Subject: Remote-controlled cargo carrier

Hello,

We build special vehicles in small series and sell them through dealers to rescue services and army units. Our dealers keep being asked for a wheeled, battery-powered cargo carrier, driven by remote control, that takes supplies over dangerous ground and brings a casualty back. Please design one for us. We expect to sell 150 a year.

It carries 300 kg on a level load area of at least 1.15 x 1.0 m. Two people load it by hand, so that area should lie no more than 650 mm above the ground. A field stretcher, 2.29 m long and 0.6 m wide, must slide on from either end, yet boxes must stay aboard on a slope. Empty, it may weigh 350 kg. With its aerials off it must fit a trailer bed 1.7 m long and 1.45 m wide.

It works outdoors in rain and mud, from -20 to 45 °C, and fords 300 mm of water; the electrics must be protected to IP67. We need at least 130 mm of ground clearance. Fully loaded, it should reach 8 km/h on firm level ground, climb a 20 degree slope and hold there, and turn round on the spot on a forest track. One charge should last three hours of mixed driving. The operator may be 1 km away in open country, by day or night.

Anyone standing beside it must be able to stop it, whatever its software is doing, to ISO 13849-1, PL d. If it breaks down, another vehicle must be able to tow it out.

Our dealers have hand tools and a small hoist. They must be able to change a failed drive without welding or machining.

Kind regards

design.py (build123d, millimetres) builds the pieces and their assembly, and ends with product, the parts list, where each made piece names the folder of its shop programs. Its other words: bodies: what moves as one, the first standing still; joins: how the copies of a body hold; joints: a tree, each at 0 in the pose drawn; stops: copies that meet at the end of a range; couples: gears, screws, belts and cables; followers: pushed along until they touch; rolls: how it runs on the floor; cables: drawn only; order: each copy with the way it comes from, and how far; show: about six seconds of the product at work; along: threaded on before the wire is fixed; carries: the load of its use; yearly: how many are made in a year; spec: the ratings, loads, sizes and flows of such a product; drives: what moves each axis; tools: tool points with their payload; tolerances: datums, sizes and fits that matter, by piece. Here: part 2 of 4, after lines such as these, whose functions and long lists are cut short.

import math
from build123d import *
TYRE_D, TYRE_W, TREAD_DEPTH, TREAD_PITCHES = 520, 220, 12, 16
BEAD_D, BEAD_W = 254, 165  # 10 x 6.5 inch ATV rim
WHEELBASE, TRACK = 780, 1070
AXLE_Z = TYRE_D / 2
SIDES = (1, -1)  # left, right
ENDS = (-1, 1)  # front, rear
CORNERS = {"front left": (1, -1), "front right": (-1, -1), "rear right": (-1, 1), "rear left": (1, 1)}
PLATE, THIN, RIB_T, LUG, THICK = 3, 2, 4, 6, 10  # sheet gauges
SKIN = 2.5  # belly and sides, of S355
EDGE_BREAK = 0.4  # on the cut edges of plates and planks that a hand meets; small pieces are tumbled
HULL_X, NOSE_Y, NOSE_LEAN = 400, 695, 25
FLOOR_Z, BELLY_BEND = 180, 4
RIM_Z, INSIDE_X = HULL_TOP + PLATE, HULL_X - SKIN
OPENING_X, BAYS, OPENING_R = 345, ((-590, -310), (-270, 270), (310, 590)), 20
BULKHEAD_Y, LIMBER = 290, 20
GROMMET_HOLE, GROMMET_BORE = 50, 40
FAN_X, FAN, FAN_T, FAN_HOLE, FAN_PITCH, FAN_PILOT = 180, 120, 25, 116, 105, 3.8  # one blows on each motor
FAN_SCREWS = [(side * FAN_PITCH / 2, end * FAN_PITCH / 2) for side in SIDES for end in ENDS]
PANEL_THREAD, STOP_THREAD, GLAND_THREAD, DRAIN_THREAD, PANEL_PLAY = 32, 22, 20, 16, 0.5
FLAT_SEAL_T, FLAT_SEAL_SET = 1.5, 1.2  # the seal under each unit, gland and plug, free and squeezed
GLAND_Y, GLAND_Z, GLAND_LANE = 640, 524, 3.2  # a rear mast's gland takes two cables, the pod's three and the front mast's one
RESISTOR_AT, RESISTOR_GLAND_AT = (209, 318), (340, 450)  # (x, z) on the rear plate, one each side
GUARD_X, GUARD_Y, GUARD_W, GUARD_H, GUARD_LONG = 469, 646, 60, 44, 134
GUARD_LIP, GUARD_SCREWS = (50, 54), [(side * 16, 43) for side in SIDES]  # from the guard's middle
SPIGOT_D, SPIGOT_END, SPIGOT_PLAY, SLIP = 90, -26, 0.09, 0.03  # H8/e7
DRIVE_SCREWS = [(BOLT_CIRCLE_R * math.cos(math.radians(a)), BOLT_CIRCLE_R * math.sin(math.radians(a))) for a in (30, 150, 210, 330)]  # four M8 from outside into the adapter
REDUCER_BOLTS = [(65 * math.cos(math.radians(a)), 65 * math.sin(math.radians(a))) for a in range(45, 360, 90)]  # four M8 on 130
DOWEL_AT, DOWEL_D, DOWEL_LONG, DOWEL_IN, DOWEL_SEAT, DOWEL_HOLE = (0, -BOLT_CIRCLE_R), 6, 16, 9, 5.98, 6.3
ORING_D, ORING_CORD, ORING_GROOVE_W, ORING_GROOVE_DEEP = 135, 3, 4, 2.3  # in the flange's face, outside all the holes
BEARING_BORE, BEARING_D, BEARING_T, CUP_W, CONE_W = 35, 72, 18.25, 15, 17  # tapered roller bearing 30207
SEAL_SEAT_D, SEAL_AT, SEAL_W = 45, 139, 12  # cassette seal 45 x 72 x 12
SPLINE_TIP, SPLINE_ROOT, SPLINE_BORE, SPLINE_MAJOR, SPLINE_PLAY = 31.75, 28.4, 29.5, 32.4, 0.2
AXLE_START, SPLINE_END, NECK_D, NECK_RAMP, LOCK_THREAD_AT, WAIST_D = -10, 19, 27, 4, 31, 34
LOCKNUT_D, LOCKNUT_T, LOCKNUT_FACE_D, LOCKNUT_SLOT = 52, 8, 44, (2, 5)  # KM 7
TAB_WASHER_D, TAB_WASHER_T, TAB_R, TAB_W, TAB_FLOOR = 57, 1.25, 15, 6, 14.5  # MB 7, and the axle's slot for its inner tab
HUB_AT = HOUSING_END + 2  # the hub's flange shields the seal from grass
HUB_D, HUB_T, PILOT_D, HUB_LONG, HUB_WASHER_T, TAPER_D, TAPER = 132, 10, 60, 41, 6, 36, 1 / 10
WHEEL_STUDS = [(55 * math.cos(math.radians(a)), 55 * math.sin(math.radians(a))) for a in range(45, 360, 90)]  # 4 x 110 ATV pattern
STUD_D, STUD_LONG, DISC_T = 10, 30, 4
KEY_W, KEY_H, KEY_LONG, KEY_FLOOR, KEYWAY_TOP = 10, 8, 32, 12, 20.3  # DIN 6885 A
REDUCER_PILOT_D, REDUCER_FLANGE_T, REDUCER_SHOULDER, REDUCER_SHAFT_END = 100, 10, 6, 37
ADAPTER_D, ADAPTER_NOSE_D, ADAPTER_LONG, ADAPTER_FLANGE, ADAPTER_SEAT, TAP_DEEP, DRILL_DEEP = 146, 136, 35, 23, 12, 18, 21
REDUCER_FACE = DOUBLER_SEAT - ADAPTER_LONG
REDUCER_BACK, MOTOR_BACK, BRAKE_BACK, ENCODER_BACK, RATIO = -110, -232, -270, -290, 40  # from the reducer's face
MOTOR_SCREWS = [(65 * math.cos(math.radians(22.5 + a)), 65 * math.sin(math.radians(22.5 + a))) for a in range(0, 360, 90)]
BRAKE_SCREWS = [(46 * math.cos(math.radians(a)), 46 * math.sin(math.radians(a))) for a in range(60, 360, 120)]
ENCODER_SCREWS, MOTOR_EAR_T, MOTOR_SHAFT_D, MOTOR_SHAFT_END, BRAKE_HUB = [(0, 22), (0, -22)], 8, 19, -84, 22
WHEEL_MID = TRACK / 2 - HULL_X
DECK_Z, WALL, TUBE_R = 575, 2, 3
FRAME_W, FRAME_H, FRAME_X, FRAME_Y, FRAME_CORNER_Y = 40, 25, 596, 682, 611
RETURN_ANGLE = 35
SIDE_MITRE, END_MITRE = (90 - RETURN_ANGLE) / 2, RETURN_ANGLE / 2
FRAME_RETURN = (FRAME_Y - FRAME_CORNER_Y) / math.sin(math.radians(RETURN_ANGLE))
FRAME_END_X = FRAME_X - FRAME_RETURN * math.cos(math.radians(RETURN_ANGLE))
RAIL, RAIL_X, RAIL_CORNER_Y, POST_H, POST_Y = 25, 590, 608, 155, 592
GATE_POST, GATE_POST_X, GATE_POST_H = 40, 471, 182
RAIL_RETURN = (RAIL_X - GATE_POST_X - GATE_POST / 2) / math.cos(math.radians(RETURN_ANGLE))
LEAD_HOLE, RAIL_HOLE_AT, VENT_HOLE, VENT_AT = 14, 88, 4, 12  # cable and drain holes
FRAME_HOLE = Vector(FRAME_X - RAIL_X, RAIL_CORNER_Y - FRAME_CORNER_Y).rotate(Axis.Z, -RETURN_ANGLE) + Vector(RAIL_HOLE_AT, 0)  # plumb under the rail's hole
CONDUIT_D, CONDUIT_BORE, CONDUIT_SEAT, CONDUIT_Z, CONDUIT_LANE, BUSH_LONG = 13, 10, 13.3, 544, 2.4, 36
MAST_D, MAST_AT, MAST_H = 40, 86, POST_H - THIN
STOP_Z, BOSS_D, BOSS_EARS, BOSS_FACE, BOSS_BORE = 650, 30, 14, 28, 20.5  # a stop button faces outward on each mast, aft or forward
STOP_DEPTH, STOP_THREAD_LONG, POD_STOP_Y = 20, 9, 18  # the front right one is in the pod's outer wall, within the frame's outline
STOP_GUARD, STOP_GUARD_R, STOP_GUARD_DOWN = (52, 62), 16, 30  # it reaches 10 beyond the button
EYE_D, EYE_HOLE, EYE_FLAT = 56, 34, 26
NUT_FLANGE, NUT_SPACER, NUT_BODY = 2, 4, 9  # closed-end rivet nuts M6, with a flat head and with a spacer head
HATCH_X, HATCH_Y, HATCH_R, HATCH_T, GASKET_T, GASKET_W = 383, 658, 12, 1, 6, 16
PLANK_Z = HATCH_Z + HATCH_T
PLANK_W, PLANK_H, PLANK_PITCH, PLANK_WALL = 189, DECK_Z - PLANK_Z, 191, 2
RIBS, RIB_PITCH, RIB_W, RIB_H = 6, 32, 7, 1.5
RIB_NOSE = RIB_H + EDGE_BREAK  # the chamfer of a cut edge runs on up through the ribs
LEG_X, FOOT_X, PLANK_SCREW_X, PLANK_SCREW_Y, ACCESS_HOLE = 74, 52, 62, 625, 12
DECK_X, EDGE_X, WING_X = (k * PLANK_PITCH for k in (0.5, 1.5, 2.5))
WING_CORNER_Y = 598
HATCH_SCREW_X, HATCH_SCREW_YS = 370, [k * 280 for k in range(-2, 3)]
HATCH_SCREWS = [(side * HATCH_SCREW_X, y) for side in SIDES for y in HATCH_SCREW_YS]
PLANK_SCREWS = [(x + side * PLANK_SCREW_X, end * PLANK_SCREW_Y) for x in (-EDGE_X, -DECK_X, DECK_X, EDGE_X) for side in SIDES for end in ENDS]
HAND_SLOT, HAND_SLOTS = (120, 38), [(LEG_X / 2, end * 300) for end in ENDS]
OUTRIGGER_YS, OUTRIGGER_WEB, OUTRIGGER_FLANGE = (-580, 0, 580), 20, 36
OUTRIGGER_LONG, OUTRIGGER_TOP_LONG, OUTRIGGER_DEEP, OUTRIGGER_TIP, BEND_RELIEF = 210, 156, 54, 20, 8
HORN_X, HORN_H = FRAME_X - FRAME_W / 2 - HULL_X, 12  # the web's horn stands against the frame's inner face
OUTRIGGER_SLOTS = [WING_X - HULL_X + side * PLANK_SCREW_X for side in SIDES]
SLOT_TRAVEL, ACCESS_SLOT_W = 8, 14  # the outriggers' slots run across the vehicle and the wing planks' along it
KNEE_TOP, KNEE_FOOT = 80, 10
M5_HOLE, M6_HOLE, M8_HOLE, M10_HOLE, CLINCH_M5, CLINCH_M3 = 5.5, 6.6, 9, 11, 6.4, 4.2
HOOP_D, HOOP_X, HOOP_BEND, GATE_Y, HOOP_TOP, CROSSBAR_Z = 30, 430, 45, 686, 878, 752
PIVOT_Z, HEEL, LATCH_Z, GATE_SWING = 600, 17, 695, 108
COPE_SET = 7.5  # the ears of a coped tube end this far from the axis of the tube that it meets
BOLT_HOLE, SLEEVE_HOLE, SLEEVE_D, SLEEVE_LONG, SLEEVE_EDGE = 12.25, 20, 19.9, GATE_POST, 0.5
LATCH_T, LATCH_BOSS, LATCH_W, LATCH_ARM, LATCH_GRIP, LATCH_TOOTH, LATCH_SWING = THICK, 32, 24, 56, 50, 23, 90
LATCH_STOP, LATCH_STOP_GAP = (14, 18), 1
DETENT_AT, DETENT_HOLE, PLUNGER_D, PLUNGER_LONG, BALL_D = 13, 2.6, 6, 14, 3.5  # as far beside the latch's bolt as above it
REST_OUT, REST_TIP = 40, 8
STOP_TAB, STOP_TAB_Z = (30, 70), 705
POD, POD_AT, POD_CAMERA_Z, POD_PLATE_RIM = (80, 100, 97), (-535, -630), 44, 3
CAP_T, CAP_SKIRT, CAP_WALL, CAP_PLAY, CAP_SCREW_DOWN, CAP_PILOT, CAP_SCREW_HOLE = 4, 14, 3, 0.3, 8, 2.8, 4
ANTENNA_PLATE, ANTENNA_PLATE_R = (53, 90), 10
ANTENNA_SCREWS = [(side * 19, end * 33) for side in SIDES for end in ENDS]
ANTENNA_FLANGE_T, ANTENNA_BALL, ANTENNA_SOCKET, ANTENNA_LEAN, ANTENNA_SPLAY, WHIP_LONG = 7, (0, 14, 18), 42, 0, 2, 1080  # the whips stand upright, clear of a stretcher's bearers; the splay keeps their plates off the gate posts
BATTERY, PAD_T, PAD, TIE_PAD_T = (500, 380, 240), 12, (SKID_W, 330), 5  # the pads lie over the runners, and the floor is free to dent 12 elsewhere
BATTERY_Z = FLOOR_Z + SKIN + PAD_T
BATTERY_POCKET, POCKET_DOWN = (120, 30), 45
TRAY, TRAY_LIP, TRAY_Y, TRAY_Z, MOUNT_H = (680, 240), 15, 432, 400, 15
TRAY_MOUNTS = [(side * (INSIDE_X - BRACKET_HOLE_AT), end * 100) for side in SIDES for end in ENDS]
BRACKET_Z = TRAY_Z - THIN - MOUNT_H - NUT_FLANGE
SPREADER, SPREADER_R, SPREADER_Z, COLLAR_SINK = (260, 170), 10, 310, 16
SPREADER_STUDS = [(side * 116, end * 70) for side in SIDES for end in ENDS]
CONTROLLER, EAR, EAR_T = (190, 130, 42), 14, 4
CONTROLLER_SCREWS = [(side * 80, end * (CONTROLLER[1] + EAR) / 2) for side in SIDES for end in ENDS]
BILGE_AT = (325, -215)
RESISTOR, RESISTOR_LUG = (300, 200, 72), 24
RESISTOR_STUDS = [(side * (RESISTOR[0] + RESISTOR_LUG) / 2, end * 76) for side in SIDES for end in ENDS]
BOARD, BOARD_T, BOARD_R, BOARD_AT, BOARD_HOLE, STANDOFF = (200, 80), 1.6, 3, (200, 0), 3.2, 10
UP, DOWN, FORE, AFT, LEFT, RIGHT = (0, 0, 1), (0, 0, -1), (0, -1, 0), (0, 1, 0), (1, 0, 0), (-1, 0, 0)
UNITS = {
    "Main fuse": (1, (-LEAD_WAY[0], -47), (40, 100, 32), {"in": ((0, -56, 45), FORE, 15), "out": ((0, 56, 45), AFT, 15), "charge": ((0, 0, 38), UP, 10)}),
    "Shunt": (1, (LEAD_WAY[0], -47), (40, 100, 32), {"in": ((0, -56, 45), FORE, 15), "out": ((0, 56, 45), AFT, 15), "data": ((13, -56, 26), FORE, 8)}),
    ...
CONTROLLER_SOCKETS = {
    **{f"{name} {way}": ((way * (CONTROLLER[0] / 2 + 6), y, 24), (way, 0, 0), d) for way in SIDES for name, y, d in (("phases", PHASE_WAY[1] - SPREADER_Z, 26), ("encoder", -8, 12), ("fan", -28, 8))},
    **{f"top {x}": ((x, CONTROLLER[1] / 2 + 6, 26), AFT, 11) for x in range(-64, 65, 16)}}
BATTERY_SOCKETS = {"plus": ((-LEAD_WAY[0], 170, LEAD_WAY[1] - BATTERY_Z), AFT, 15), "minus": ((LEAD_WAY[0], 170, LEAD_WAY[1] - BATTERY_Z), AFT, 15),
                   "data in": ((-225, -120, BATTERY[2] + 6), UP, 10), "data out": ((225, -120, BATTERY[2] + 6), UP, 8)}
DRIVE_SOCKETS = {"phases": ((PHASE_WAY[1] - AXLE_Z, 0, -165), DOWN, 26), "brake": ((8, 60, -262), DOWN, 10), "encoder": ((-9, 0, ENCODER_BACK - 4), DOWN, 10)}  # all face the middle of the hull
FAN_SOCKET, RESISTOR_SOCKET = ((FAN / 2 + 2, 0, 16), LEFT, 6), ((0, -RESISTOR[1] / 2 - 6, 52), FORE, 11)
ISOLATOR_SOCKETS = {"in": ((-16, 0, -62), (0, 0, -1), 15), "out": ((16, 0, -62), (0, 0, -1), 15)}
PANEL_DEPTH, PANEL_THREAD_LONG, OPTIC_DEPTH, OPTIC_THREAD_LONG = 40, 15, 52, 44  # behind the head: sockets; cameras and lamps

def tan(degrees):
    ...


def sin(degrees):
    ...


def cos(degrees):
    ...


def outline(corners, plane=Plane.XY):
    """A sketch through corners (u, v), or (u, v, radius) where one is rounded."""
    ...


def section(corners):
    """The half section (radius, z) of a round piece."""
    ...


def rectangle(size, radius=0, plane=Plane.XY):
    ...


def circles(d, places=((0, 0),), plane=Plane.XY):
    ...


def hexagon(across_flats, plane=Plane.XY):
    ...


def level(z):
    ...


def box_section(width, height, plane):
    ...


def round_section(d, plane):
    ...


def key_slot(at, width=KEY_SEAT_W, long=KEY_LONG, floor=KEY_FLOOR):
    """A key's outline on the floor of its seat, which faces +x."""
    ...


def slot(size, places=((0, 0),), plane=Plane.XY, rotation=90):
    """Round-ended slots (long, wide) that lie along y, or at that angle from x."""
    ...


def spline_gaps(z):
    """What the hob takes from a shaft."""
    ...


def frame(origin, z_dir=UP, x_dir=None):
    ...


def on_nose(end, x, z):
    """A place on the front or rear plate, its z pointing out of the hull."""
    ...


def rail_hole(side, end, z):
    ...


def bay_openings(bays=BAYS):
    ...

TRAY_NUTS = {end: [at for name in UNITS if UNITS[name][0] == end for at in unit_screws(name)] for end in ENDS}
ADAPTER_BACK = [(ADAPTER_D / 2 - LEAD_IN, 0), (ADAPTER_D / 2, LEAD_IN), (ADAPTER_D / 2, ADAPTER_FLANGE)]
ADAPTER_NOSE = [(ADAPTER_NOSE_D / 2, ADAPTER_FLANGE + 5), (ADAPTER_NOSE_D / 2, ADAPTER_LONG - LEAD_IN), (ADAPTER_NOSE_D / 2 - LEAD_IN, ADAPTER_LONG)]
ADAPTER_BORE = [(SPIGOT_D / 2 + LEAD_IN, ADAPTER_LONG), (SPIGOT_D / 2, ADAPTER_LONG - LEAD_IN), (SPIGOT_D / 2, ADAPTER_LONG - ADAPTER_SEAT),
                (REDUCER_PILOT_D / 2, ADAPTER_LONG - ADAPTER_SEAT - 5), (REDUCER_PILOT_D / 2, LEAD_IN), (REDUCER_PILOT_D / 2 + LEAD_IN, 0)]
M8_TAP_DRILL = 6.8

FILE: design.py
def make_reducer_adapter():
    """Screwed to the reducer on the bench. It centres on the spigot of the bearing housing, a dowel clocks it, and four screws from outside the hull hold it."""
    with BuildPart() as adapter:
        revolve(section(ADAPTER_BACK + ADAPTER_NOSE + ADAPTER_BORE), Axis.Z)
        for d, deep in ((8, TAP_DEEP), (M8_TAP_DRILL, DRILL_DEEP)):
            extrude(circles(d, REDUCER_BOLTS), deep, mode=Mode.SUBTRACT)
            extrude(circles(d, DRIVE_SCREWS, level(ADAPTER_LONG)), -deep, mode=Mode.SUBTRACT)
        extrude(circles(DOWEL_SEAT, [DOWEL_AT], level(ADAPTER_LONG)), -DOWEL_IN, mode=Mode.SUBTRACT)
    return adapter.part


# ================================================================ frame, rails and deck
def mitred_tube(width, height, start, stop, start_mitre, stop_mitre, hole_at=None):
    """A box tube along x, its longer side toward +y."""
    with BuildPart() as tube:
        extrude(box_section(width, height, Plane.YZ.offset(start - width)), stop - start + 2 * width)
        split(bisect_by=Plane((start, 0, 0), z_dir=(cos(start_mitre), sin(start_mitre), 0)))
        split(bisect_by=Plane((stop, 0, 0), z_dir=(-cos(stop_mitre), sin(stop_mitre), 0)))
        if hole_at:
            extrude(circles(LEAD_HOLE, [hole_at]), height, both=True, mode=Mode.SUBTRACT)
    return tube.part


MITRED = {"frame_side": (FRAME_W, FRAME_H, -FRAME_CORNER_Y, FRAME_CORNER_Y, SIDE_MITRE, SIDE_MITRE),
          "frame_return": (FRAME_W, FRAME_H, 0, FRAME_RETURN, SIDE_MITRE, END_MITRE, (FRAME_HOLE.X, FRAME_HOLE.Y)),
          "frame_end": (FRAME_W, FRAME_H, -FRAME_END_X, FRAME_END_X, END_MITRE, END_MITRE),
          "side_rail": (RAIL, RAIL, -RAIL_CORNER_Y, RAIL_CORNER_Y, SIDE_MITRE, SIDE_MITRE),
          "rail_return": (RAIL, RAIL, 0, RAIL_RETURN, SIDE_MITRE, RETURN_ANGLE, (RAIL_HOLE_AT, 0))}


def make_frame_side():
    return mitred_tube(*MITRED["frame_side"])


def make_frame_return():
    return mitred_tube(*MITRED["frame_return"])


GUARD_NUT_HOLES = [(side * GUARD_X + x, GUARD_Y + y - FRAME_Y) for side in SIDES for x, y in GUARD_SCREWS]


def make_frame_end():
    with BuildPart() as tube:
        add(mitred_tube(*MITRED["frame_end"]))
        extrude(circles(NUT_BODY, GUARD_NUT_HOLES), -FRAME_H, mode=Mode.SUBTRACT)
    return tube.part


def make_side_rail():
    return mitred_tube(*MITRED["side_rail"])


def make_rail_return():
    return mitred_tube(*MITRED["rail_return"])


def make_rail_post():
    with BuildPart() as post:
        extrude(box_section(RAIL, RAIL, Plane.XY), POST_H)
        extrude(circles(VENT_HOLE, [(0, VENT_AT)], Plane.YZ), RAIL, mode=Mode.SUBTRACT)
    return post.part


def make_antenna_mast():
    with BuildPart() as mast:
        extrude(round_section(MAST_D, Plane.XY), MAST_H)
        extrude(circles(VENT_HOLE, [(0, VENT_AT)], Plane.YZ), MAST_D, mode=Mode.SUBTRACT)
        extrude(circles(STOP_THREAD, [(0, STOP_Z - DECK_Z)], Plane.YZ), -MAST_D, mode=Mode.SUBTRACT)
    return mast.part


BOSS_OUTSIDE = [(BOSS_D / 2, BOSS_EARS), (BOSS_D / 2, BOSS_FACE - 0.5), (BOSS_D / 2 - 0.5, BOSS_FACE)]


def make_stop_boss():
    """Carries a stop button; it is coped to the mast, whose axis is its x."""
    with BuildPart() as boss:
        revolve(section([(STOP_THREAD / 2, BOSS_EARS), *BOSS_OUTSIDE, (STOP_THREAD / 2, BOSS_FACE)]), Axis.Z)
        extrude(circles(MAST_D, plane=Plane.YZ), BOSS_D, both=True, mode=Mode.SUBTRACT)
    return boss.part


def make_stop_guard():
    """A shelf under a stop button, which meets a wall or a tree first and leaves the button free to the palm; its origin lies on the mast's axis."""
    wide, long = STOP_GUARD
    with BuildPart() as guard:
        extrude(outline([(-wide / 2, 0, TUBE_R / 2), (wide / 2, 0, TUBE_R / 2), (wide / 2, long, STOP_GUARD_R), (-wide / 2, long, STOP_GUARD_R)]), RIB_T)
        extrude(circles(MAST_D), RIB_T, mode=Mode.SUBTRACT)
    return guard.part


def make_mast_cap():
    """Shuts the mast, which is wider than the rail above it."""
    with BuildPart() as cap:
        extrude(circles(MAST_D), THIN)
        extrude(circles(LEAD_HOLE, [(FRAME_HOLE.X - MAST_AT, FRAME_HOLE.Y)]), THIN, mode=Mode.SUBTRACT)
    return cap.part


DETENT_HOLES = [(side * DETENT_AT, LATCH_Z - DECK_Z + DETENT_AT) for side in SIDES]  # shut and open


def make_gate_post():
    with BuildPart() as post:
        extrude(box_section(GATE_POST, GATE_POST, Plane.XY), GATE_POST_H)
        extrude(circles(BOLT_HOLE, [(GATE_Y - FRAME_Y, PIVOT_Z - DECK_Z)], Plane.YZ), GATE_POST, both=True, mode=Mode.SUBTRACT)
        extrude(circles(SLEEVE_HOLE, [(0, LATCH_Z - DECK_Z)], Plane.XZ), GATE_POST, both=True, mode=Mode.SUBTRACT)
        extrude(circles(DETENT_HOLE, DETENT_HOLES, Plane.XZ), -GATE_POST, mode=Mode.SUBTRACT)
    return post.part


def make_gate_rest():
    """The leg of the dropped gate lies on its slope, with the crossbar below the deck; its origin is the frame's outer top edge."""
    drop = GATE_SWING - 90
    at_frame = PIVOT_Z - DECK_Z - (FRAME_Y + FRAME_W / 2 - GATE_Y) * tan(drop) - HOOP_D / 2 / cos(drop)
    tip = at_frame - REST_OUT * tan(drop)
    with BuildPart() as rest:
        extrude(outline([(0, 0), (0, -FRAME_H), (REST_OUT, tip - REST_TIP, 3), (REST_OUT, tip, 3), (at_frame / tan(drop), 0)]), THICK)
    return rest.part


def make_gate_stop():
    wide, high = STOP_TAB
    with BuildPart() as stop:
        extrude(outline([(0, -high / 2), (wide, -high / 2, LUG), (wide, high / 2, LUG), (0, high / 2)]), LUG)
    return stop.part


def make_lashing_eye():
    """A ring with two flats, which sits in the corner between a post and the frame."""
    with BuildPart() as eye:
        with BuildSketch():
            with Locations((EYE_FLAT, EYE_FLAT)):
                Circle(EYE_D / 2)
                Circle(EYE_HOLE / 2, mode=Mode.SUBTRACT)
            Rectangle(2 * EYE_D, 2 * EYE_D, align=Align.MIN, mode=Mode.INTERSECT)
        extrude(amount=LUG)
    return eye.part


def outrigger_web():
    """Corners (x, z) of the web; z = 0 is the flange's top. It keeps its full depth as far as the frame, and 43 of it under the bend relief."""
    under_frame, relief, horn, r = RIM_Z - PLANK_Z, -PLATE - BEND_RELIEF, OUTRIGGER_TOP_LONG + BEND_RELIEF, BEND_RELIEF / 2 - 0.5
    return [(0, -2 * PLATE), (0, -OUTRIGGER_DEEP), (HORN_X, -OUTRIGGER_DEEP), (OUTRIGGER_LONG, -OUTRIGGER_TIP, PLATE), (OUTRIGGER_LONG, under_frame), (HORN_X, under_frame),
            (HORN_X, HORN_H), (horn, HORN_H, PLATE), (horn, relief, r), (OUTRIGGER_TOP_LONG, relief, r), (OUTRIGGER_TOP_LONG, -2 * PLATE)]


WING_SLOT = (M6_HOLE + SLOT_TRAVEL, M6_HOLE)


def make_outrigger():
    """Folded arm from the hull to the frame, welded under it and up its inner face; the wing plank is bolted to its flange."""
    back, edge = OUTRIGGER_WEB, OUTRIGGER_WEB - OUTRIGGER_FLANGE
    flange = [(edge, 0), (edge, -PLATE), (back - PLATE, -PLATE, PLATE), (back - PLATE, -2 * PLATE - 1), (back, -2 * PLATE - 1), (back, 0, 2 * PLATE)]
    with BuildPart() as outrigger:
        extrude(outline(outrigger_web(), Plane.XZ.offset(-back)), PLATE)
        extrude(outline(flange, Plane.YZ), OUTRIGGER_TOP_LONG)
        extrude(slot(WING_SLOT, [(x, 0) for x in OUTRIGGER_SLOTS], rotation=0), -PLATE, mode=Mode.SUBTRACT)
    return outrigger.part


def make_outrigger_knee():
    """Carries the middle outrigger's moment down the wall to the floor; the others stand near the end plates."""
    foot = FLOOR_Z + PLATE - PLANK_Z
    with BuildPart() as knee:
        extrude(outline([(0, -OUTRIGGER_DEEP), (0, foot), (KNEE_FOOT, foot, PLATE), (KNEE_TOP, -OUTRIGGER_DEEP)]), PLATE)
    return knee.part


def plank_section():
    """Corners (x, z) of the extruded plank: a ribbed skin on a middle leg and two legs with feet."""
    t, top, edge = PLANK_WALL, PLANK_H - RIB_H, PLANK_W / 2
    under = top - t
    half = [(t / 2, 0), (t / 2, under), (LEG_X - t, under), (LEG_X - t, t), (FOOT_X, t), (FOOT_X, 0), (LEG_X, 0), (LEG_X, under)]
    half += [(edge - EDGE_BREAK, under), (edge, under + EDGE_BREAK), (edge, top - EDGE_BREAK), (edge - EDGE_BREAK, top)]
    for k in reversed(range(RIBS // 2)):
        x = (k + 0.5) * RIB_PITCH
        half += [(x + RIB_W / 2, top), (x + RIB_W / 2 - RIB_H, PLANK_H), (x - RIB_W / 2 + RIB_H, PLANK_H), (x - RIB_W / 2, top)]
    return half + [(-x, z) for x, z in reversed(half)]


DECK_PLANK_HOLES = [(side * PLANK_SCREW_X, end * PLANK_SCREW_Y) for side in SIDES for end in ENDS]
EDGE_PLANK_HOLES = [(HATCH_SCREW_X - EDGE_X, y) for y in HATCH_SCREW_YS]
WING_PLANK_HOLES = [(side * PLANK_SCREW_X, y) for side in SIDES for y in OUTRIGGER_YS]
WING_CORNER_X = PLANK_W / 2 - (HATCH_Y - WING_CORNER_Y) / tan(RETURN_ANGLE)


def rib_nose(x, y, outward):
    """The section of the chamfer along a plank's cut edge, which passes this point and faces that way."""
    return outline([(0, PLANK_H - RIB_NOSE), (0, PLANK_H), (-RIB_NOSE, PLANK_H)], Plane((x, y, 0), x_dir=outward, z_dir=Vector(outward).cross(Vector(UP))))


def skin_opening(size, places, gripped=False):
    """What is cut from a plank's skin for holes or slots (long, wide), with the chamfer on top, and also below where fingers grip."""
    def rim(wider, z):
        return slot([span + 2 * wider for span in size], places, level(z)) if size[0] > size[1] else circles(size[1] + 2 * wider, places, level(z))

    under = PLANK_H - RIB_H - PLANK_WALL
    with BuildPart() as opening:
        extrude(rim(RIB_NOSE, PLANK_H - RIB_NOSE), 2 * RIB_NOSE)
        chamfer(opening.edges().group_by(Axis.Z)[0], RIB_NOSE)
        if gripped:
            lip = extrude(rim(EDGE_BREAK, under + EDGE_BREAK), -2 * EDGE_BREAK, mode=Mode.PRIVATE)
            add(lip.chamfer(EDGE_BREAK, None, lip.edges().group_by(Axis.Z)[-1]))
        extrude(rim(0, under), PLANK_WALL)
    return opening.part


def plank_blank():
    with BuildPart() as plank:
        extrude(outline(plank_section(), Plane.XZ), HATCH_Y, both=True)
        for end in ENDS:
            extrude(rib_nose(0, end * HATCH_Y, (0, end, 0)), PLANK_W, both=True, mode=Mode.SUBTRACT)
    return plank.part


def make_deck_plank():
    with BuildPart() as plank:
        add(plank_blank())
        extrude(circles(M6_HOLE, DECK_PLANK_HOLES), PLANK_WALL, mode=Mode.SUBTRACT)
        add(skin_opening((ACCESS_HOLE, ACCESS_HOLE), DECK_PLANK_HOLES), mode=Mode.SUBTRACT)
    return plank.part


def make_edge_plank():
    """A deck plank with two hand slots, by which the lid is lifted, and the driver's holes over the screws along the hatch's side."""
    with BuildPart() as plank:
        add(make_deck_plank())
        add(skin_opening((ACCESS_HOLE, ACCESS_HOLE), EDGE_PLANK_HOLES), mode=Mode.SUBTRACT)
        add(skin_opening(HAND_SLOT, HAND_SLOTS, gripped=True), mode=Mode.SUBTRACT)
    return plank.part


def make_wing_plank():
    """Its slots cross those of the outriggers, so each bolt finds its place within 4 either way; it lies 4 clear of the frame."""
    with BuildPart() as plank:
        add(plank_blank())
        for end in ENDS:
            extrude(outline([(WING_CORNER_X, end * HATCH_Y), (PLANK_W / 2, end * WING_CORNER_Y), (PLANK_W / 2, end * HATCH_Y)]), PLANK_H, dir=UP, mode=Mode.SUBTRACT)
            extrude(rib_nose(WING_CORNER_X, end * HATCH_Y, (sin(RETURN_ANGLE), end * cos(RETURN_ANGLE), 0)), PLANK_W, both=True, mode=Mode.SUBTRACT)
        extrude(slot(WING_SLOT, WING_PLANK_HOLES), PLANK_WALL, mode=Mode.SUBTRACT)
        add(skin_opening((ACCESS_SLOT_W + SLOT_TRAVEL, ACCESS_SLOT_W), WING_PLANK_HOLES), mode=Mode.SUBTRACT)
    return plank.part


def make_hatch():
    """The four middle planks are bonded to it, and make it one stiff lid."""
    with BuildPart() as hatch:
        extrude(rectangle((2 * HATCH_X, 2 * HATCH_Y), HATCH_R), HATCH_T)
        extrude(circles(M6_HOLE + 0.4, HATCH_SCREWS + PLANK_SCREWS), HATCH_T, mode=Mode.SUBTRACT)
    return hatch.part


def make_hatch_gasket():
    """A band of sponge inside the screws and under the planks' legs, drawn at its free thickness about the middle of its gap; it is squeezed by 2 mm until the lid lies on the heads of the rivet nuts."""
    last, rung = BAYS[-1][1], GASKET_W / 2
    with BuildPart() as gasket:
        extrude(rectangle((2 * (OPENING_X + GASKET_W), 2 * (last + GASKET_W)), OPENING_R + GASKET_W), GASKET_T)
        extrude(bay_openings(((-last, -BULKHEAD_Y - rung), (rung - BULKHEAD_Y, BULKHEAD_Y - rung), (BULKHEAD_Y + rung, last))), GASKET_T, mode=Mode.SUBTRACT)
    return gasket.part


# ================================================================ gates
HOOP_H = HOOP_TOP - PIVOT_Z
CROSSBAR_SPAN, STRUT_SPAN = 2 * HOOP_X, HOOP_TOP - CROSSBAR_Z


def make_gate_hoop():
    """Its origin lies on the axis of the gate's bolts."""
    with BuildPart() as hoop:
        with BuildLine(Plane.XZ) as path:
            FilletPolyline((-HOOP_X, -HEEL), (-HOOP_X, HOOP_H), (HOOP_X, HOOP_H), (HOOP_X, -HEEL), radius=HOOP_BEND)
        sweep(round_section(HOOP_D, Plane((-HOOP_X, 0, -HEEL))), path.wire())
        extrude(circles(SLEEVE_HOLE, plane=Plane.YZ), HOOP_X + HOOP_D, both=True, mode=Mode.SUBTRACT)
    return hoop.part


def coped_tube(span):
    """A tube along x, notched at both ends for tubes that stand along z."""
    with BuildPart() as tube:
        extrude(round_section(HOOP_D, Plane.YZ), span / 2 - COPE_SET, both=True)
        extrude(circles(HOOP_D, [(side * span / 2, 0) for side in SIDES]), HOOP_D, both=True, mode=Mode.SUBTRACT)
        extrude(circles(VENT_HOLE), -HOOP_D, mode=Mode.SUBTRACT)
    return tube.part


def make_gate_crossbar():
    return coped_tube(CROSSBAR_SPAN)


def make_gate_strut():
    return coped_tube(STRUT_SPAN)


SLEEVE_OUTSIDE = [(SLEEVE_D / 2, 0), (SLEEVE_D / 2, SLEEVE_LONG - SLEEVE_EDGE), (SLEEVE_D / 2 - SLEEVE_EDGE, SLEEVE_LONG)]


def make_sleeve():
    """Welded through a gate's leg or a post, as the bearing of a bolt; the beads on the posts are ground flush."""
    with BuildPart() as sleeve:
        revolve(section([(BOLT_HOLE / 2, 0), *SLEEVE_OUTSIDE, (BOLT_HOLE / 2, SLEEVE_LONG)]), Axis.Z)
    return sleeve.part


def make_gate_latch():
    """A turn latch: its arm (+x) lies across the gate's leg and opens upward, and its grip stands up (+y).

    One tooth meets the stop when it is shut, the other when it is open; its weight is past centre at both.
    """
    r, stop, tooth = LATCH_W / 2, LATCH_STOP[0] / 2, LATCH_TOOTH
    with BuildPart() as latch:
        extrude(outline([(stop, stop), (stop, -tooth), (tooth, -tooth, 4), (tooth + 8, -r, 6), (LATCH_ARM, -r, 8), (LATCH_ARM, r, 8), (tooth, tooth, 8),
                         (r, LATCH_GRIP, 8), (-r, LATCH_GRIP, 8), (-tooth, tooth, 8), (-tooth, stop)]), LATCH_T, dir=UP)
        extrude(circles(LATCH_BOSS), LATCH_T)
        extrude(circles(BOLT_HOLE), LATCH_T, mode=Mode.SUBTRACT)
        extrude(circles(PLUNGER_D, [(DETENT_AT, DETENT_AT)]), LATCH_T, mode=Mode.SUBTRACT)
    return latch.part


def make_latch_stop():
    with BuildPart() as stop:
        extrude(rectangle(LATCH_STOP, 1), LUG)
    return stop.part


# ================================================================ pod and antenna plates
def make_pod_plate():
    hole = rail_hole(-1, -1, 0) - Vector(POD_AT)
    with BuildPart() as plate:
        extrude(rectangle([size + 2 * POD_PLATE_RIM for size in POD[:2]], TUBE_R + POD_PLATE_RIM), LUG)
        extrude(circles(CONDUIT_SEAT, [(hole.X, hole.Y)]), LUG, mode=Mode.SUBTRACT)
    return plate.part


def make_pod_body():
    with BuildPart() as pod:
        extrude(box_section(*POD[:2], Plane.XY), POD[2])
        extrude(circles(PANEL_THREAD + PANEL_PLAY, [(0, POD_CAMERA_Z)], Plane.XZ), POD[1], mode=Mode.SUBTRACT)
        extrude(circles(STOP_THREAD + PANEL_PLAY, [(POD_STOP_Y, POD_CAMERA_Z)], Plane.YZ), -POD[0], mode=Mode.SUBTRACT)
        extrude(circles(CAP_SCREW_HOLE, [(0, POD[2] - CAP_SCREW_DOWN)], Plane.YZ), POD[0], both=True, mode=Mode.SUBTRACT)
    return pod.part


def make_pod_cap():
    """Plastic, so that the satellite receiver under it sees the sky."""
    skirt = [size - 2 * (WALL + CAP_PLAY) for size in POD[:2]]
    with BuildPart() as cap:
        extrude(rectangle(POD, TUBE_R), CAP_T)
        chamfer(cap.edges().group_by(Axis.Z)[-1], 0.6)
        extrude(rectangle(skirt, TUBE_R), -CAP_SKIRT)
        extrude(rectangle([skirt[0] - 6 * CAP_WALL, skirt[1] - 2 * CAP_WALL], TUBE_R), -CAP_SKIRT, mode=Mode.SUBTRACT)
        extrude(circles(CAP_PILOT, [(0, -CAP_SCREW_DOWN)], Plane.YZ), POD[0], both=True, mode=Mode.SUBTRACT)
    return cap.part


def make_antenna_plate():
    with BuildPart() as plate:
        extrude(rectangle(ANTENNA_PLATE, ANTENNA_PLATE_R), LUG)
        extrude(circles(CONDUIT_SEAT), LUG, mode=Mode.SUBTRACT)
        extrude(circles(5, ANTENNA_SCREWS), LUG, mode=Mode.SUBTRACT)
    return plate.part


# ================================================================ bought: wheels and bearings
def turned(corners):
    with BuildPart() as piece:
        revolve(section(corners), Axis.Z)
    return piece.part


def ring(bore, d, start, stop):
    return turned([(bore / 2, start), (d / 2, start), (d / 2, stop), (bore / 2, stop)])


def both_sides(half):
    return half + [(r, -z, *radius) for r, z, *radius in reversed(half)]


def make_tyre():
    """A balloon carcass with staggered blocks and shoulder lugs."""
    crown, wide, seat, bead = TYRE_D / 2, TYRE_W / 2, BEAD_D / 2, BEAD_W / 2
    floor = crown - TREAD_DEPTH
    carcass = [(seat, bead), (seat + 15, bead), (166, wide - 5, 24), (floor, wide - 5, 66)]
    cavity = [(seat - 1, bead - 14), (seat + 18, bead - 10), (169, wide - 13, 18), (floor - 8, wide - 13, 58)]
    block = [(floor - 4, 4), (crown, 4), (crown, 28), (crown - 2, 46), (floor - 4, 46)]
    lug = [(floor - 8, 54), (crown - 3, 54), (crown - 18, wide - 6, 30), (196, wide), (186, wide - 10), (228, wide - 30)]
    pitch = 360 / TREAD_PITCHES
    with BuildPart() as tyre:
        revolve(section(both_sides(carcass)), Axis.Z)
        knobs = []
        for corners, arc, shifts in ((block, 0.6 * pitch, (-0.3, 0.2)), (lug, 0.56 * pitch, (0.22, -0.28))):
            for flip, shift in zip(SIDES, shifts):
                knob = revolve(section([(r, flip * z, *radius) for r, z, *radius in corners]), Axis.Z, arc, mode=Mode.PRIVATE)
                knobs.append(knob.rotate(Axis.Z, shift * pitch))
        with PolarLocations(0, TREAD_PITCHES):
            add(knobs)
        revolve(section(both_sides(cavity)), Axis.Z, mode=Mode.SUBTRACT)
    return tyre.part


def make_wheel_rim():
    seat, bead, face = BEAD_D / 2, BEAD_W / 2, HUB_AT + HUB_T - WHEEL_MID
    outside = [(110, 45), (seat, 60), (seat, bead), (seat + 14, bead), (seat + 14, bead + 6)]
    inside = [(seat + 11.5, bead + 6), (seat + 11.5, bead + 2.5), (seat - 2.5, bead + 2.5), (seat - 2.5, 61), (107.5, 46)]
    half = outside + inside
    disc = [(PILOT_D / 2 + 1, face), (72, face), (84, face + 10), (108, face - 6), (108, face - 6 + DISC_T), (84, face + 10 + DISC_T), (71, face + DISC_T), (PILOT_D / 2 + 0.1, face + DISC_T), (PILOT_D / 2 + 0.1, face + 1)]
    with BuildPart() as rim:
        revolve(section(disc), Axis.Z)
        extrude(circles(M10_HOLE, WHEEL_STUDS), bead, mode=Mode.SUBTRACT)
        extrude(circles(16, [(96 * cos(a), 96 * sin(a)) for a in range(0, 360, 90)]), bead, mode=Mode.SUBTRACT)
        revolve(section(both_sides(half)), Axis.Z)
        valve = Plane((117 * cos(45), 117 * sin(45), 53), z_dir=(-0.4, -0.4, 0.8))
        extrude(circles(9, plane=valve), 30)
    return rim.part


def make_bearing_cup():
    """Its back, which bears on the housing's shoulder, lies on z = 0."""
    return turned([(29, 0), (BEARING_D / 2 - 1.5, 0), (BEARING_D / 2, 1.5), (BEARING_D / 2, CUP_W), (33, CUP_W)])


def make_bearing_cone():
    """Inner ring and rollers as they lie in the cup, packed with grease; drawn as one ring"""
    start, bore = BEARING_T - CONE_W, BEARING_BORE / 2
    return turned([(bore, start), (29.28, start), (32.95, CUP_W), (25, CUP_W + 1), (25, BEARING_T), (bore + 1, BEARING_T), (bore, BEARING_T - 1)])


def make_bearing_locknut():
    """The face that bears on the washer lies on z = 0."""
    with BuildPart() as locknut:
        revolve(section([(BEARING_BORE / 2, 0), (LOCKNUT_FACE_D / 2, 0), (LOCKNUT_D / 2, 2.3), (LOCKNUT_D / 2, LOCKNUT_T), (BEARING_BORE / 2, LOCKNUT_T)]), Axis.Z)
        with PolarLocations(LOCKNUT_D / 2, 4):
            Box(2 * LOCKNUT_SLOT[0], LOCKNUT_SLOT[1], 2 * LOCKNUT_T, mode=Mode.SUBTRACT)
    return locknut.part


def make_tab_washer():
    """Its inner tab lies in the axle's slot, and one outer tab is bent into a slot of the nut; the other tabs are drawn flat"""
    root, t = LOCKNUT_D / 2 - LOCKNUT_SLOT[0] + 0.1, TAB_WASHER_T
    with BuildPart() as washer:
        with BuildSketch():
            Circle(LOCKNUT_FACE_D / 2)
            with PolarLocations(TAB_WASHER_D / 2, 12, 360 / 13, 12 * 360 / 13):
                Rectangle(8, LOCKNUT_SLOT[1] - 0.3, align=(Align.MAX, Align.CENTER))
            Circle(BEARING_BORE / 2 + 0.1, mode=Mode.SUBTRACT)
            with Locations((TAB_R, 0)):
                Rectangle(4, TAB_W - 0.2, align=(Align.MIN, Align.CENTER))
        extrude(amount=t)
        extrude(section([(20, 0), (root + t, 0), (root + t, t + 4.5), (root, t + 4.5), (root, t), (20, t)]), (LOCKNUT_SLOT[1] - 0.3) / 2, both=True)
    return washer.part


def make_shaft_seal():
    lip, d = SEAL_SEAT_D / 2 - 0.2, BEARING_D / 2
    return turned([(lip, 2), (lip + 3, 0), (lip + 4, 9), (d - 3, 9), (d - 3, 0), (d, 0), (d, SEAL_W), (lip, SEAL_W), (lip + 1.5, 7)])


def make_o_ring():
    """The groove squeezes it by 23%; drawn round"""
    with BuildPart() as seal:
        Torus((ORING_D + ORING_CORD) / 2, ORING_CORD / 2)
    return seal.part


def make_key():
    with BuildPart() as key:
        extrude(key_slot(0, KEY_W), KEY_H)
    return key.part


def make_wheel_stud():
    return turned([(0, -4), (8, -4), (8, 0), (STUD_D / 2 + 0.02, 0), (STUD_D / 2 + 0.02, HUB_T - 1), (STUD_D / 2, HUB_T), (STUD_D / 2, STUD_LONG - 1), (STUD_D / 2 - 1, STUD_LONG), (0, STUD_LONG)])


# ================================================================ bought: the gearmotor, along its axis from the reducer's face
def socket(place, way, d):
    """The face of a socket or cable lug, which is extruded back into its unit."""
    return circles(d, plane=Plane(place, z_dir=way))


def motor_ears(z):
    with BuildSketch(level(z)) as sketch:
        for x, y in MOTOR_SCREWS[:2]:
            SlotCenterPoint((0, 0), (x, y), 18)
    return sketch.sketch


def motor_shaft(d, z):
    """The motor's shaft and its loose key, drawn as one"""
    with BuildSketch(level(z)) as sketch:
        Circle(d / 2)
        Rectangle(12, 6, align=(Align.MIN, Align.CENTER))
    return sketch.sketch

def make_reducer_case():
    pilot, back = (REDUCER_PILOT_D - SLIP) / 2, REDUCER_BACK
    room = [(0, 5), (20.05, 5), (20.05, -3.9), (24, -3.9), (24, -8.1), (20.05, -8.1), (20.05, -30), (46, -30), (46, back + 10), (15.05, back + 10), (15.05, back + 3.5),
            (40, back + 3.5), (40, back), (0, back)]
    with BuildPart() as case:
        extrude(rectangle((120, 120), 14), -REDUCER_FLANGE_T)
        extrude(circles(M8_HOLE, REDUCER_BOLTS), -REDUCER_FLANGE_T, mode=Mode.SUBTRACT)
        revolve(section([(0, 4), (pilot - 0.5, 4), (pilot, 3.5), (pilot, -5), (55, -5), (55, -66), (54, -67), (55, -68), (55, back), (0, back)]), Axis.Z)
        extrude(motor_ears(back), THICK)
        extrude(circles(6, MOTOR_SCREWS, level(back)), THICK, mode=Mode.SUBTRACT)
        revolve(section(room), Axis.Z, mode=Mode.SUBTRACT)
    return case.part


def make_reducer_output():
    """The second stage's planet carrier with the splined output shaft; planets and bearings are left out"""
    r, splined = SPLINE_TIP / 2, REDUCER_SHOULDER + 3
    with BuildPart() as output:
        revolve(section([(0, REDUCER_SHAFT_END), (r - 1, REDUCER_SHAFT_END), (r, REDUCER_SHAFT_END - 1), (r, splined), (NECK_D / 2, splined), (NECK_D / 2, REDUCER_SHOULDER),
                         (20, REDUCER_SHOULDER), (20, -4), (23, -4), (23, -8), (20, -8), (20, -30.2), (44, -30.2), (44, -66), (0, -66)]), Axis.Z)
        extrude(spline_gaps(splined), REDUCER_SHAFT_END - splined, dir=UP, mode=Mode.SUBTRACT)
    return output.part


def make_reducer_input():
    """The first stage's sun wheel, with the keyed hub that takes the motor's shaft."""
    back = REDUCER_BACK + 4
    with BuildPart() as sun:
        revolve(section([(0, -66.2), (13, -66.2), (13, -80), (18, -80), (18, back + 6.1), (15, back + 6.1), (15, back), (0, back)]), Axis.Z)
        extrude(motor_shaft(MOTOR_SHAFT_D, back), MOTOR_SHAFT_END - back + 1, mode=Mode.SUBTRACT)
    return sun.part


def make_motor_stator():
    front, back = REDUCER_BACK, MOTOR_BACK
    fins = [corner for z in range(front - 16, back + 16, -10) for corner in ((55, z), (50, z), (50, z - 5), (55, z - 5))]
    place, way, d = DRIVE_SOCKETS["phases"]
    with BuildPart() as stator:
        extrude(motor_ears(front), -MOTOR_EAR_T)
        extrude(circles(M6_HOLE, MOTOR_SCREWS, level(front)), -MOTOR_EAR_T, mode=Mode.SUBTRACT)
        revolve(section([(0, front + 3), (39.5, front + 3), (39.98, front + 2.5), (39.98, front), (55, front), *fins, (55, back), (0, back)]), Axis.Z)
        revolve(section([(0, front + 3), (10.05, front + 3), (10.05, front - 12), (46, front - 12), (46, front - 26), (35.5, front - 26), (35.5, back + 26), (46, back + 26),
                         (46, back + 12), (10.05, back + 12), (10.05, back), (0, back)]), Axis.Z, mode=Mode.SUBTRACT)
        extrude(circles(5, BRAKE_SCREWS, level(back)), 9, mode=Mode.SUBTRACT)
        extrude(rectangle((32, 34), 4, Plane((48, 0, place[2] + 24), x_dir=UP, z_dir=LEFT)), place[0] + 17 - 48)  # the angled socket
        extrude(socket(place, way, d), -10)
    return stator.part


def make_motor_rotor():
    front, back = REDUCER_BACK, MOTOR_BACK
    with BuildPart() as rotor:
        revolve(section([(0, front + 4), (10, front + 4), (10, front - 12.1), (13, front - 12.1), (13, front - 26), (35, front - 26), (35, back + 26), (13, back + 26), (13, back + 12.1),
                         (10, back + 12.1), (10, BRAKE_BACK), (4, BRAKE_BACK), (4, ENCODER_BACK + 5), (0, ENCODER_BACK + 5)]), Axis.Z)
        extrude(motor_shaft(MOTOR_SHAFT_D - SLIP, front + 4), MOTOR_SHAFT_END - front - 4)
        extrude(hexagon(BRAKE_HUB, level(back - 0.3)), -8.4)
    return rotor.part


def make_brake():
    place, way, d = DRIVE_SOCKETS["brake"]
    with BuildPart() as brake:
        revolve(section([(40, MOTOR_BACK), (51, MOTOR_BACK), (51, BRAKE_BACK), (12, BRAKE_BACK), (12, MOTOR_BACK - 9), (40, MOTOR_BACK - 9)]), Axis.Z)
        extrude(circles(M5_HOLE, BRAKE_SCREWS, level(BRAKE_BACK)), MOTOR_BACK - BRAKE_BACK, mode=Mode.SUBTRACT)
        extrude(circles(3, ENCODER_SCREWS, level(BRAKE_BACK)), 8, mode=Mode.SUBTRACT)
        extrude(rectangle((18, 22), 3, Plane((place[0], place[1] - 2, place[2] + 6))), 18)  # the angled socket
        extrude(socket(place, way, d), -8)
        extrude(rectangle((8, 5), 1, Plane((0, -50, MOTOR_BACK - 14), z_dir=FORE)), 26)  # hand release, for the bench
    return brake.part


def make_brake_disc():
    with BuildPart() as disc:
        extrude(circles(76, plane=level(MOTOR_BACK - 0.2)), -8.6)
        extrude(hexagon(BRAKE_HUB + 0.06, level(MOTOR_BACK)), -9, mode=Mode.SUBTRACT)
    return disc.part


def make_encoder():
    place, way, d = DRIVE_SOCKETS["encoder"]
    with BuildPart() as encoder:
        revolve(section([(12, BRAKE_BACK), (30, BRAKE_BACK), (30, ENCODER_BACK + 2), (28, ENCODER_BACK), (0, ENCODER_BACK), (0, ENCODER_BACK + 4), (4.1, ENCODER_BACK + 4),
                         (4.1, BRAKE_BACK - 1), (12, BRAKE_BACK - 1)]), Axis.Z)
        extrude(circles(3.4, ENCODER_SCREWS, level(BRAKE_BACK)), ENCODER_BACK - BRAKE_BACK, mode=Mode.SUBTRACT)
        extrude(socket(place, way, d), -5)
    return encoder.part


# ================================================================ bought: electrics
def make_battery():
    with BuildPart() as battery:
        extrude(rectangle(BATTERY, 12), BATTERY[2])
        chamfer(battery.edges().group_by(Axis.Z)[-1], 3)
        for side in SIDES:  # carrying pockets
            extrude(rectangle(BATTERY_POCKET, 10, Plane((side * BATTERY[0] / 2, 0, BATTERY[2] - POCKET_DOWN), x_dir=AFT, z_dir=(-side, 0, 0))), 20, mode=Mode.SUBTRACT)
        for place, way, d in BATTERY_SOCKETS.values():
            extrude(socket(place, way, d), -24)
            if way != UP:
                extrude(circles(20, [(place[0], place[1] - 26)], level(BATTERY[2])), place[2] - BATTERY[2] + 9)
    return battery.part


def make_motor_controller():
    long, wide, high = CONTROLLER
    with BuildPart() as controller:
        extrude(rectangle((long, wide + 2 * EAR), 6), EAR_T)
        extrude(circles(M5_HOLE, CONTROLLER_SCREWS), EAR_T, mode=Mode.SUBTRACT)
        extrude(rectangle((long, wide), 6), high)
        with Locations((0, 0, high)), GridLocations(14, 1, 11, 1):
            Box(7, wide - 20, 8, mode=Mode.SUBTRACT)
        for place, way, d in CONTROLLER_SOCKETS.values():
            extrude(socket(place, way, d), -8)
    return controller.part


def make_braking_resistor():
    """It stands on four feet, clear of the plate, and its fins run upward. Finned body and slotted guard are drawn as one"""
    long, wide, high = RESISTOR
    with BuildPart() as resistor:
        extrude(rectangle(RESISTOR, 6, level(THICK)), high - THICK)
        with Locations((0, 0, high)), GridLocations(24, 1, 12, 1):
            Box(8, wide - 30, 24, mode=Mode.SUBTRACT)
        with Locations(*[(x - math.copysign(RESISTOR_LUG / 2, x), y, THICK / 2) for x, y in RESISTOR_STUDS]):
            Box(2 * RESISTOR_LUG, RESISTOR_LUG, THICK)
        extrude(circles(M8_HOLE, RESISTOR_STUDS), THICK, mode=Mode.SUBTRACT)
        extrude(circles(12, RESISTOR_STUDS), 4, mode=Mode.SUBTRACT)
        extrude(socket(*RESISTOR_SOCKET), -8)
    return resistor.part


def make_fan():
    """Frame and impeller are drawn as one"""
    with BuildPart() as fan:
        extrude(rectangle((FAN, FAN), 6), FAN_T)
        extrude(circles(FAN_HOLE), FAN_T, mode=Mode.SUBTRACT)
        extrude(circles(FAN_PILOT, FAN_SCREWS), FAN_T, mode=Mode.SUBTRACT)
        extrude(circles(42, plane=level(2)), FAN_T - 2)
        with Locations((0, 0, FAN_T - 1.5)), PolarLocations(39.5, 4):
            Box(39, 4, 3)
        with Locations((0, 0, 11)), PolarLocations(36, 7):
            Box(38, 22, 1.5, rotation=(40, 0, 0))
        extrude(socket(*FAN_SOCKET), -3)
    return fan.part


def tray_unit(name):
    """A cased unit on a base with two ears, and its sockets or terminal studs."""
    _, _, (long, wide, high), sockets = UNITS[name]
    with BuildPart() as unit:
        extrude(rectangle((long + 2 * EAR, min(wide, 60)), 5), EAR_T)
        extrude(circles(M5_HOLE, [(side * (long + EAR) / 2, 0) for side in SIDES]), EAR_T, mode=Mode.SUBTRACT)
        extrude(rectangle((long, wide), 4), high)
        if name in ("Converter", "Computer"):
            with Locations((0, 0, high)), GridLocations(10, 1, long // 10 - 2, 1):
                Box(5, wide - 44, 12, mode=Mode.SUBTRACT)
        for place, way, d in sockets.values():
            on_stud = way != UP and place[2] > high
            extrude(socket(place, way, d), -24 if on_stud else -10)
            if on_stud:
                extrude(circles(20, [(place[0], place[1] - 26 * way[1])], level(high)), place[2] - high + 9)
    return unit.part


def panel_unit(thread, head, depth=PANEL_DEPTH, threaded=PANEL_THREAD_LONG):
    """A threaded barrel behind a head, which bears on z = 0."""
    return turned([(0, -depth), (5, -depth), (5, 6 - depth), (thread / 2 - 2, 6 - depth), (thread / 2 - 2, -threaded - 1), (thread / 2, -threaded), (thread / 2, 0), *head])


def make_camera():
    return panel_unit(PANEL_THREAD, [(22, 0), (22, 5), (19, 9), (14, 9), (12, 5), (8, 5), (4, 7), (0, 7)], OPTIC_DEPTH, OPTIC_THREAD_LONG)


def make_lamp():
    return panel_unit(PANEL_THREAD, [(31, 0), (31, 9), (29, 11), (26, 11), (25, 8), (12, 10), (0, 10)], OPTIC_DEPTH, OPTIC_THREAD_LONG)


def make_charge_socket():
    return panel_unit(PANEL_THREAD, [(22, 0), (22, 4), (18, 4), (18, 7), (20, 7), (20, 20), (18, 22), (0, 22)])


def make_release_socket():
    return panel_unit(PANEL_THREAD, [(22, 0), (22, 4), (13, 4), (13, 7), (15, 7), (15, 16), (13, 18), (0, 18)])


def make_stop_button():
    return panel_unit(STOP_THREAD, [(15, 0), (15, 4), (9, 4), (9, 10), (20, 12), (20, 16), (15, 20), (7, 22), (0, 22)], STOP_DEPTH, STOP_THREAD_LONG)


def make_isolator():
    """Its body stands behind the plate, and its neck and key outside."""
    with BuildPart() as isolator:
        extrude(rectangle((62, 56), 8, level(-SKIN)), -45)
        extrude(circles(PANEL_THREAD, plane=level(-SKIN)), SKIN + 12)
        extrude(rectangle((28, 9), 3, level(12)), 20)
        for place, way, d in ISOLATOR_SOCKETS.values():
            extrude(socket(place, way, d), -16)
    return isolator.part


def make_satellite_receiver():
    return turned([(0, 0), (22, 0), (22, -10), (20, -12), (0, -12)])


def make_bilge_sensor():
    with BuildPart() as sensor:
        extrude(rectangle((24, 56), 6, Plane((0, -16, 0))), THICK)
        extrude(circles(M8_HOLE), THICK, mode=Mode.SUBTRACT)
        extrude(circles(12), 4, mode=Mode.SUBTRACT)
        extrude(circles(20, [(0, -30)]), 36)
    return sensor.part


WHIP_WAY = Vector(0, sin(ANTENNA_LEAN), cos(ANTENNA_LEAN))
WHIP_SEAT = Vector(ANTENNA_BALL) + WHIP_WAY * ANTENNA_SOCKET


def make_antenna_mount():
    with BuildPart() as mount:
        extrude(rectangle((ANTENNA_PLATE[0] - 4, ANTENNA_PLATE[1] - 6), 8), ANTENNA_FLANGE_T)
        extrude(circles(46, [(0, 4)]), 16)
        extrude(circles(34, [ANTENNA_BALL[1:]], Plane.YZ), 14, both=True)  # the knuckle
        extrude(circles(M5_HOLE, ANTENNA_SCREWS), ANTENNA_FLANGE_T, mode=Mode.SUBTRACT)
        extrude(socket(WHIP_SEAT, WHIP_WAY, 22), -ANTENNA_SOCKET)
        extrude(socket(WHIP_SEAT, WHIP_WAY, 10), -15, mode=Mode.SUBTRACT)
    return mount.part


def make_whip_antenna():
    return turned([(0, -12), (5, -12), (5, 0), (10.5, 0), (10.5, 130), (8.5, 150), (8, 620), (6, 640), (5, WHIP_LONG - 20), (6.5, WHIP_LONG - 20), (6.5, WHIP_LONG - 3), (4, WHIP_LONG), (0, WHIP_LONG)])


def flat_seal(bore, d):
    """Drawn at its free thickness, about the middle of its gap."""
    return ring(bore, d, (FLAT_SEAL_SET - FLAT_SEAL_T) / 2, (FLAT_SEAL_SET + FLAT_SEAL_T) / 2)


def lanes(count):
    """The ways that so many cables go from the axis of a gland or a conduit."""
    return [(cos(360 * k / count), sin(360 * k / count)) for k in range(count)]


def make_cable_gland(count, hole):
    r, off = GLAND_THREAD / 2, GLAND_LANE * (count > 1)
    with BuildPart() as gland:
        revolve(section([(0, -10), (r, -10), (r, 0), (r + 3, 0), (r + 3, 1), (r - 0.4, 1), (r - 0.4, 6), (r + 2, 6), (r + 2, 21), (r - 1, 27), (0, 27)]), Axis.Z)
        extrude(hexagon(24), 4)
        extrude(circles(hole, [(off * x, off * y) for x, y in lanes(count)]), 27, both=True, mode=Mode.SUBTRACT)
    return gland.part


def make_breather_vent():
    with BuildPart() as vent:
        extrude(circles(GLAND_THREAD), -10)
        extrude(circles(GLAND_THREAD + 6), 2)
        extrude(hexagon(24), 12)
    return vent.part


def make_drain_plug():
    with BuildPart() as plug:
        revolve(section([(0, -10), (DRAIN_THREAD / 2, -10), (DRAIN_THREAD / 2, 0), (11, 0), (11, 3), (0, 3)]), Axis.Z)
        extrude(hexagon(8, level(3)), -7.5, mode=Mode.SUBTRACT)
    return plug.part


def make_grommet():
    bore, groove, lip = GROMMET_BORE / 2, GROMMET_HOLE / 2, GROMMET_HOLE / 2 + 3
    return turned(both_sides([(groove, THIN / 2), (lip, THIN / 2), (lip - 1, 4), (bore + 1, 4), (bore, 3)]))


def make_blind_grommet():
    """For a hole in the wall of a rail; its outer lip bears on z = 0."""
    groove, lip = LEAD_HOLE / 2, LEAD_HOLE / 2 + 2
    return turned([(0, 2), (lip - 1, 2), (lip, 0), (groove, 0), (groove, -WALL), (lip, -WALL), (groove, -WALL - 2), (0, -WALL - 2)])


def make_post_cap():
    with BuildPart() as cap:
        extrude(rectangle((GATE_POST, GATE_POST), TUBE_R), 3)
        extrude(rectangle([GATE_POST - 2 * WALL + 0.04] * 2, 1.5), -12)
        extrude(rectangle([GATE_POST - 4 * WALL] * 2, 1), -12, mode=Mode.SUBTRACT)
    return cap.part


# ================================================================ bought: fasteners
def screw(d, long, head, key):
    """head: corners (radius, z) of the head's side; key: the hexagon socket across flats."""
    top = head[-1][1]
    with BuildPart() as piece:
        revolve(section([(0, -long), (0.42 * d, -long), (d / 2, 0.1 * d - long), (d / 2, 0), *head, (0, top)]), Axis.Z)
        extrude(hexagon(key, level(top)), -0.55 * top, mode=Mode.SUBTRACT)
    return piece.part


def cap_screw(d, long):
    r, key = {3: (2.75, 2.5), 5: (4.25, 4), 6: (5, 5), 8: (6.5, 6), 10: (8, 8)}[d]
    return screw(d, long, [(r, 0), (r, 0.9 * d), (r - 0.1 * d, d)], key)


def make_plunger():
    """The threaded sleeve of a ball plunger; the ball's end lies on z = 0."""
    with BuildPart() as plunger:
        revolve(section([(BALL_D / 2 + 0.03, 0), (PLUNGER_D / 2, 0), (PLUNGER_D / 2, PLUNGER_LONG), (0, PLUNGER_LONG), (0, BALL_D + 0.1), (BALL_D / 2 + 0.03, BALL_D + 0.1)]), Axis.Z)
        extrude(hexagon(3, level(PLUNGER_LONG)), -3, mode=Mode.SUBTRACT)
    return plunger.part


def make_plunger_ball():
    with BuildPart() as ball:
        Sphere(BALL_D / 2)
    return ball.part


def button_screw(long):
    return screw(6, long, [(5.25, 0), (5.25, 0.5), (4.75, 1.3), (2.6, 3.3)], 4)


def pan_screw(d, long, r, high):
    return screw(d, long, [(r, 0), (r, 0.5 * high), (0.6 * r, high)], 2)


def nut(d, across_flats, high, collar=0):
    with BuildPart() as piece:
        extrude(hexagon(across_flats), high)
        if collar:
            extrude(circles(0.92 * across_flats, plane=level(high)), collar)
        extrude(circles(d), high + collar, mode=Mode.SUBTRACT)
    return piece.part


def rivet_nut(head):
    return turned([(3, head), (6.5, head), (6.5, 0), (NUT_BODY / 2, 0), (NUT_BODY / 2, -18), (0, -18), (0, -16.5), (3, -16.5)])


def clinch_nut(d, shank, body, high):
    return turned([(d / 2, -0.9), (shank / 2, -0.9), (shank / 2, 0), (body / 2, 0), (body / 2, high), (d / 2, high)])


def make_rubber_mount():
    return turned([(0, -15), (3, -15), (3, 0), (10, 0), (10, MOUNT_H), (3, MOUNT_H), (3, MOUNT_H - 8), (0, MOUNT_H - 8)])


def hexagon_bolt(long):
    with BuildPart() as bolt:
        revolve(section([(0, -long), (5, -long), (6, 1 - long), (6, 0), (0, 0)]), Axis.Z)
        extrude(hexagon(18), 7.5)
    return bolt.part


# ================================================================ places
OVER = Rot(180, 0, 0)
AXLES = [frame((side * HULL_X, end * WHEELBASE / 2, AXLE_Z), (side, 0, 0), UP) for side, end in CORNERS.values()]
DRIVES = [axle * Pos(0, 0, REDUCER_FACE) for axle in AXLES]
POSTS = list(CORNERS.values())
MAST_CORNERS = (3, 2, 0)  # rear left, rear right and front left; the pod stands on the fourth
MASTS = [POSTS[k] for k in MAST_CORNERS]
FANS = [frame((side * FAN_X, end * (BULKHEAD_Y + THIN / 2), AXLE_Z), (0, end, 0), (-side, 0, 0)) for side, end in POSTS]
WINGS = [Rot(0, 0, 0), Rot(0, 0, 180)]  # the right wing is the left one turned round
OUTRIGGERS = [wing * Pos(HULL_X, y, PLANK_Z) for wing in WINGS for y in OUTRIGGER_YS]
WING_SCREWS = [outrigger * Pos(x, 0, 0) for outrigger in OUTRIGGERS for x in OUTRIGGER_SLOTS]
GUARDS = [frame((side * GUARD_X, end * GUARD_Y, RIM_Z - NUT_FLANGE - GUARD_H), UP, (end, 0, 0)) for side, end in POSTS]
GUARD_NUTS = [guard * Pos(x, y, GUARD_H + NUT_FLANGE) * OVER for guard in GUARDS for x, y in GUARD_SCREWS]
TRAYS = {end: Pos(0, end * TRAY_Y, TRAY_Z) for end in ENDS}
MOUNTS = [(x, end * TRAY_Y + y) for end in ENDS for x, y in TRAY_MOUNTS]
BRACKETS = [frame((math.copysign(INSIDE_X, x), y, BRACKET_Z), UP, (-math.copysign(1, x), 0, 0)) for x, y in MOUNTS]
WALLS = [frame((side * INSIDE_X, 0, SPREADER_Z), (-side, 0, 0), (0, -side, 0)) for side in SIDES]
CONTROLLERS = [wall * Pos(0, 0, THICK) for wall in WALLS]
BILGE = Pos(*BILGE_AT, FLOOR_Z + SKIN)
RESISTORS = [on_nose(1, side * RESISTOR_AT[0], RESISTOR_AT[1]) for side in SIDES]
WELD_STUDS = [wall * Pos(x, y, 0) for wall in WALLS for x, y in SPREADER_STUDS] + [BILGE] + [place * Pos(x, y) for place in RESISTORS for x, y in RESISTOR_STUDS]
UNIT_PLACES = {name: TRAYS[end] * Pos(*at) for name, (end, at, _, _) in UNITS.items()}
UNIT_SCREWS = [TRAYS[end] * Pos(*at) for end in ENDS for at in TRAY_NUTS[end]]
BOARD_PLACE = TRAYS[-1] * Pos(*BOARD_AT, STANDOFF - THIN)
BATTERY_PLACE = Pos(0, 0, BATTERY_Z)
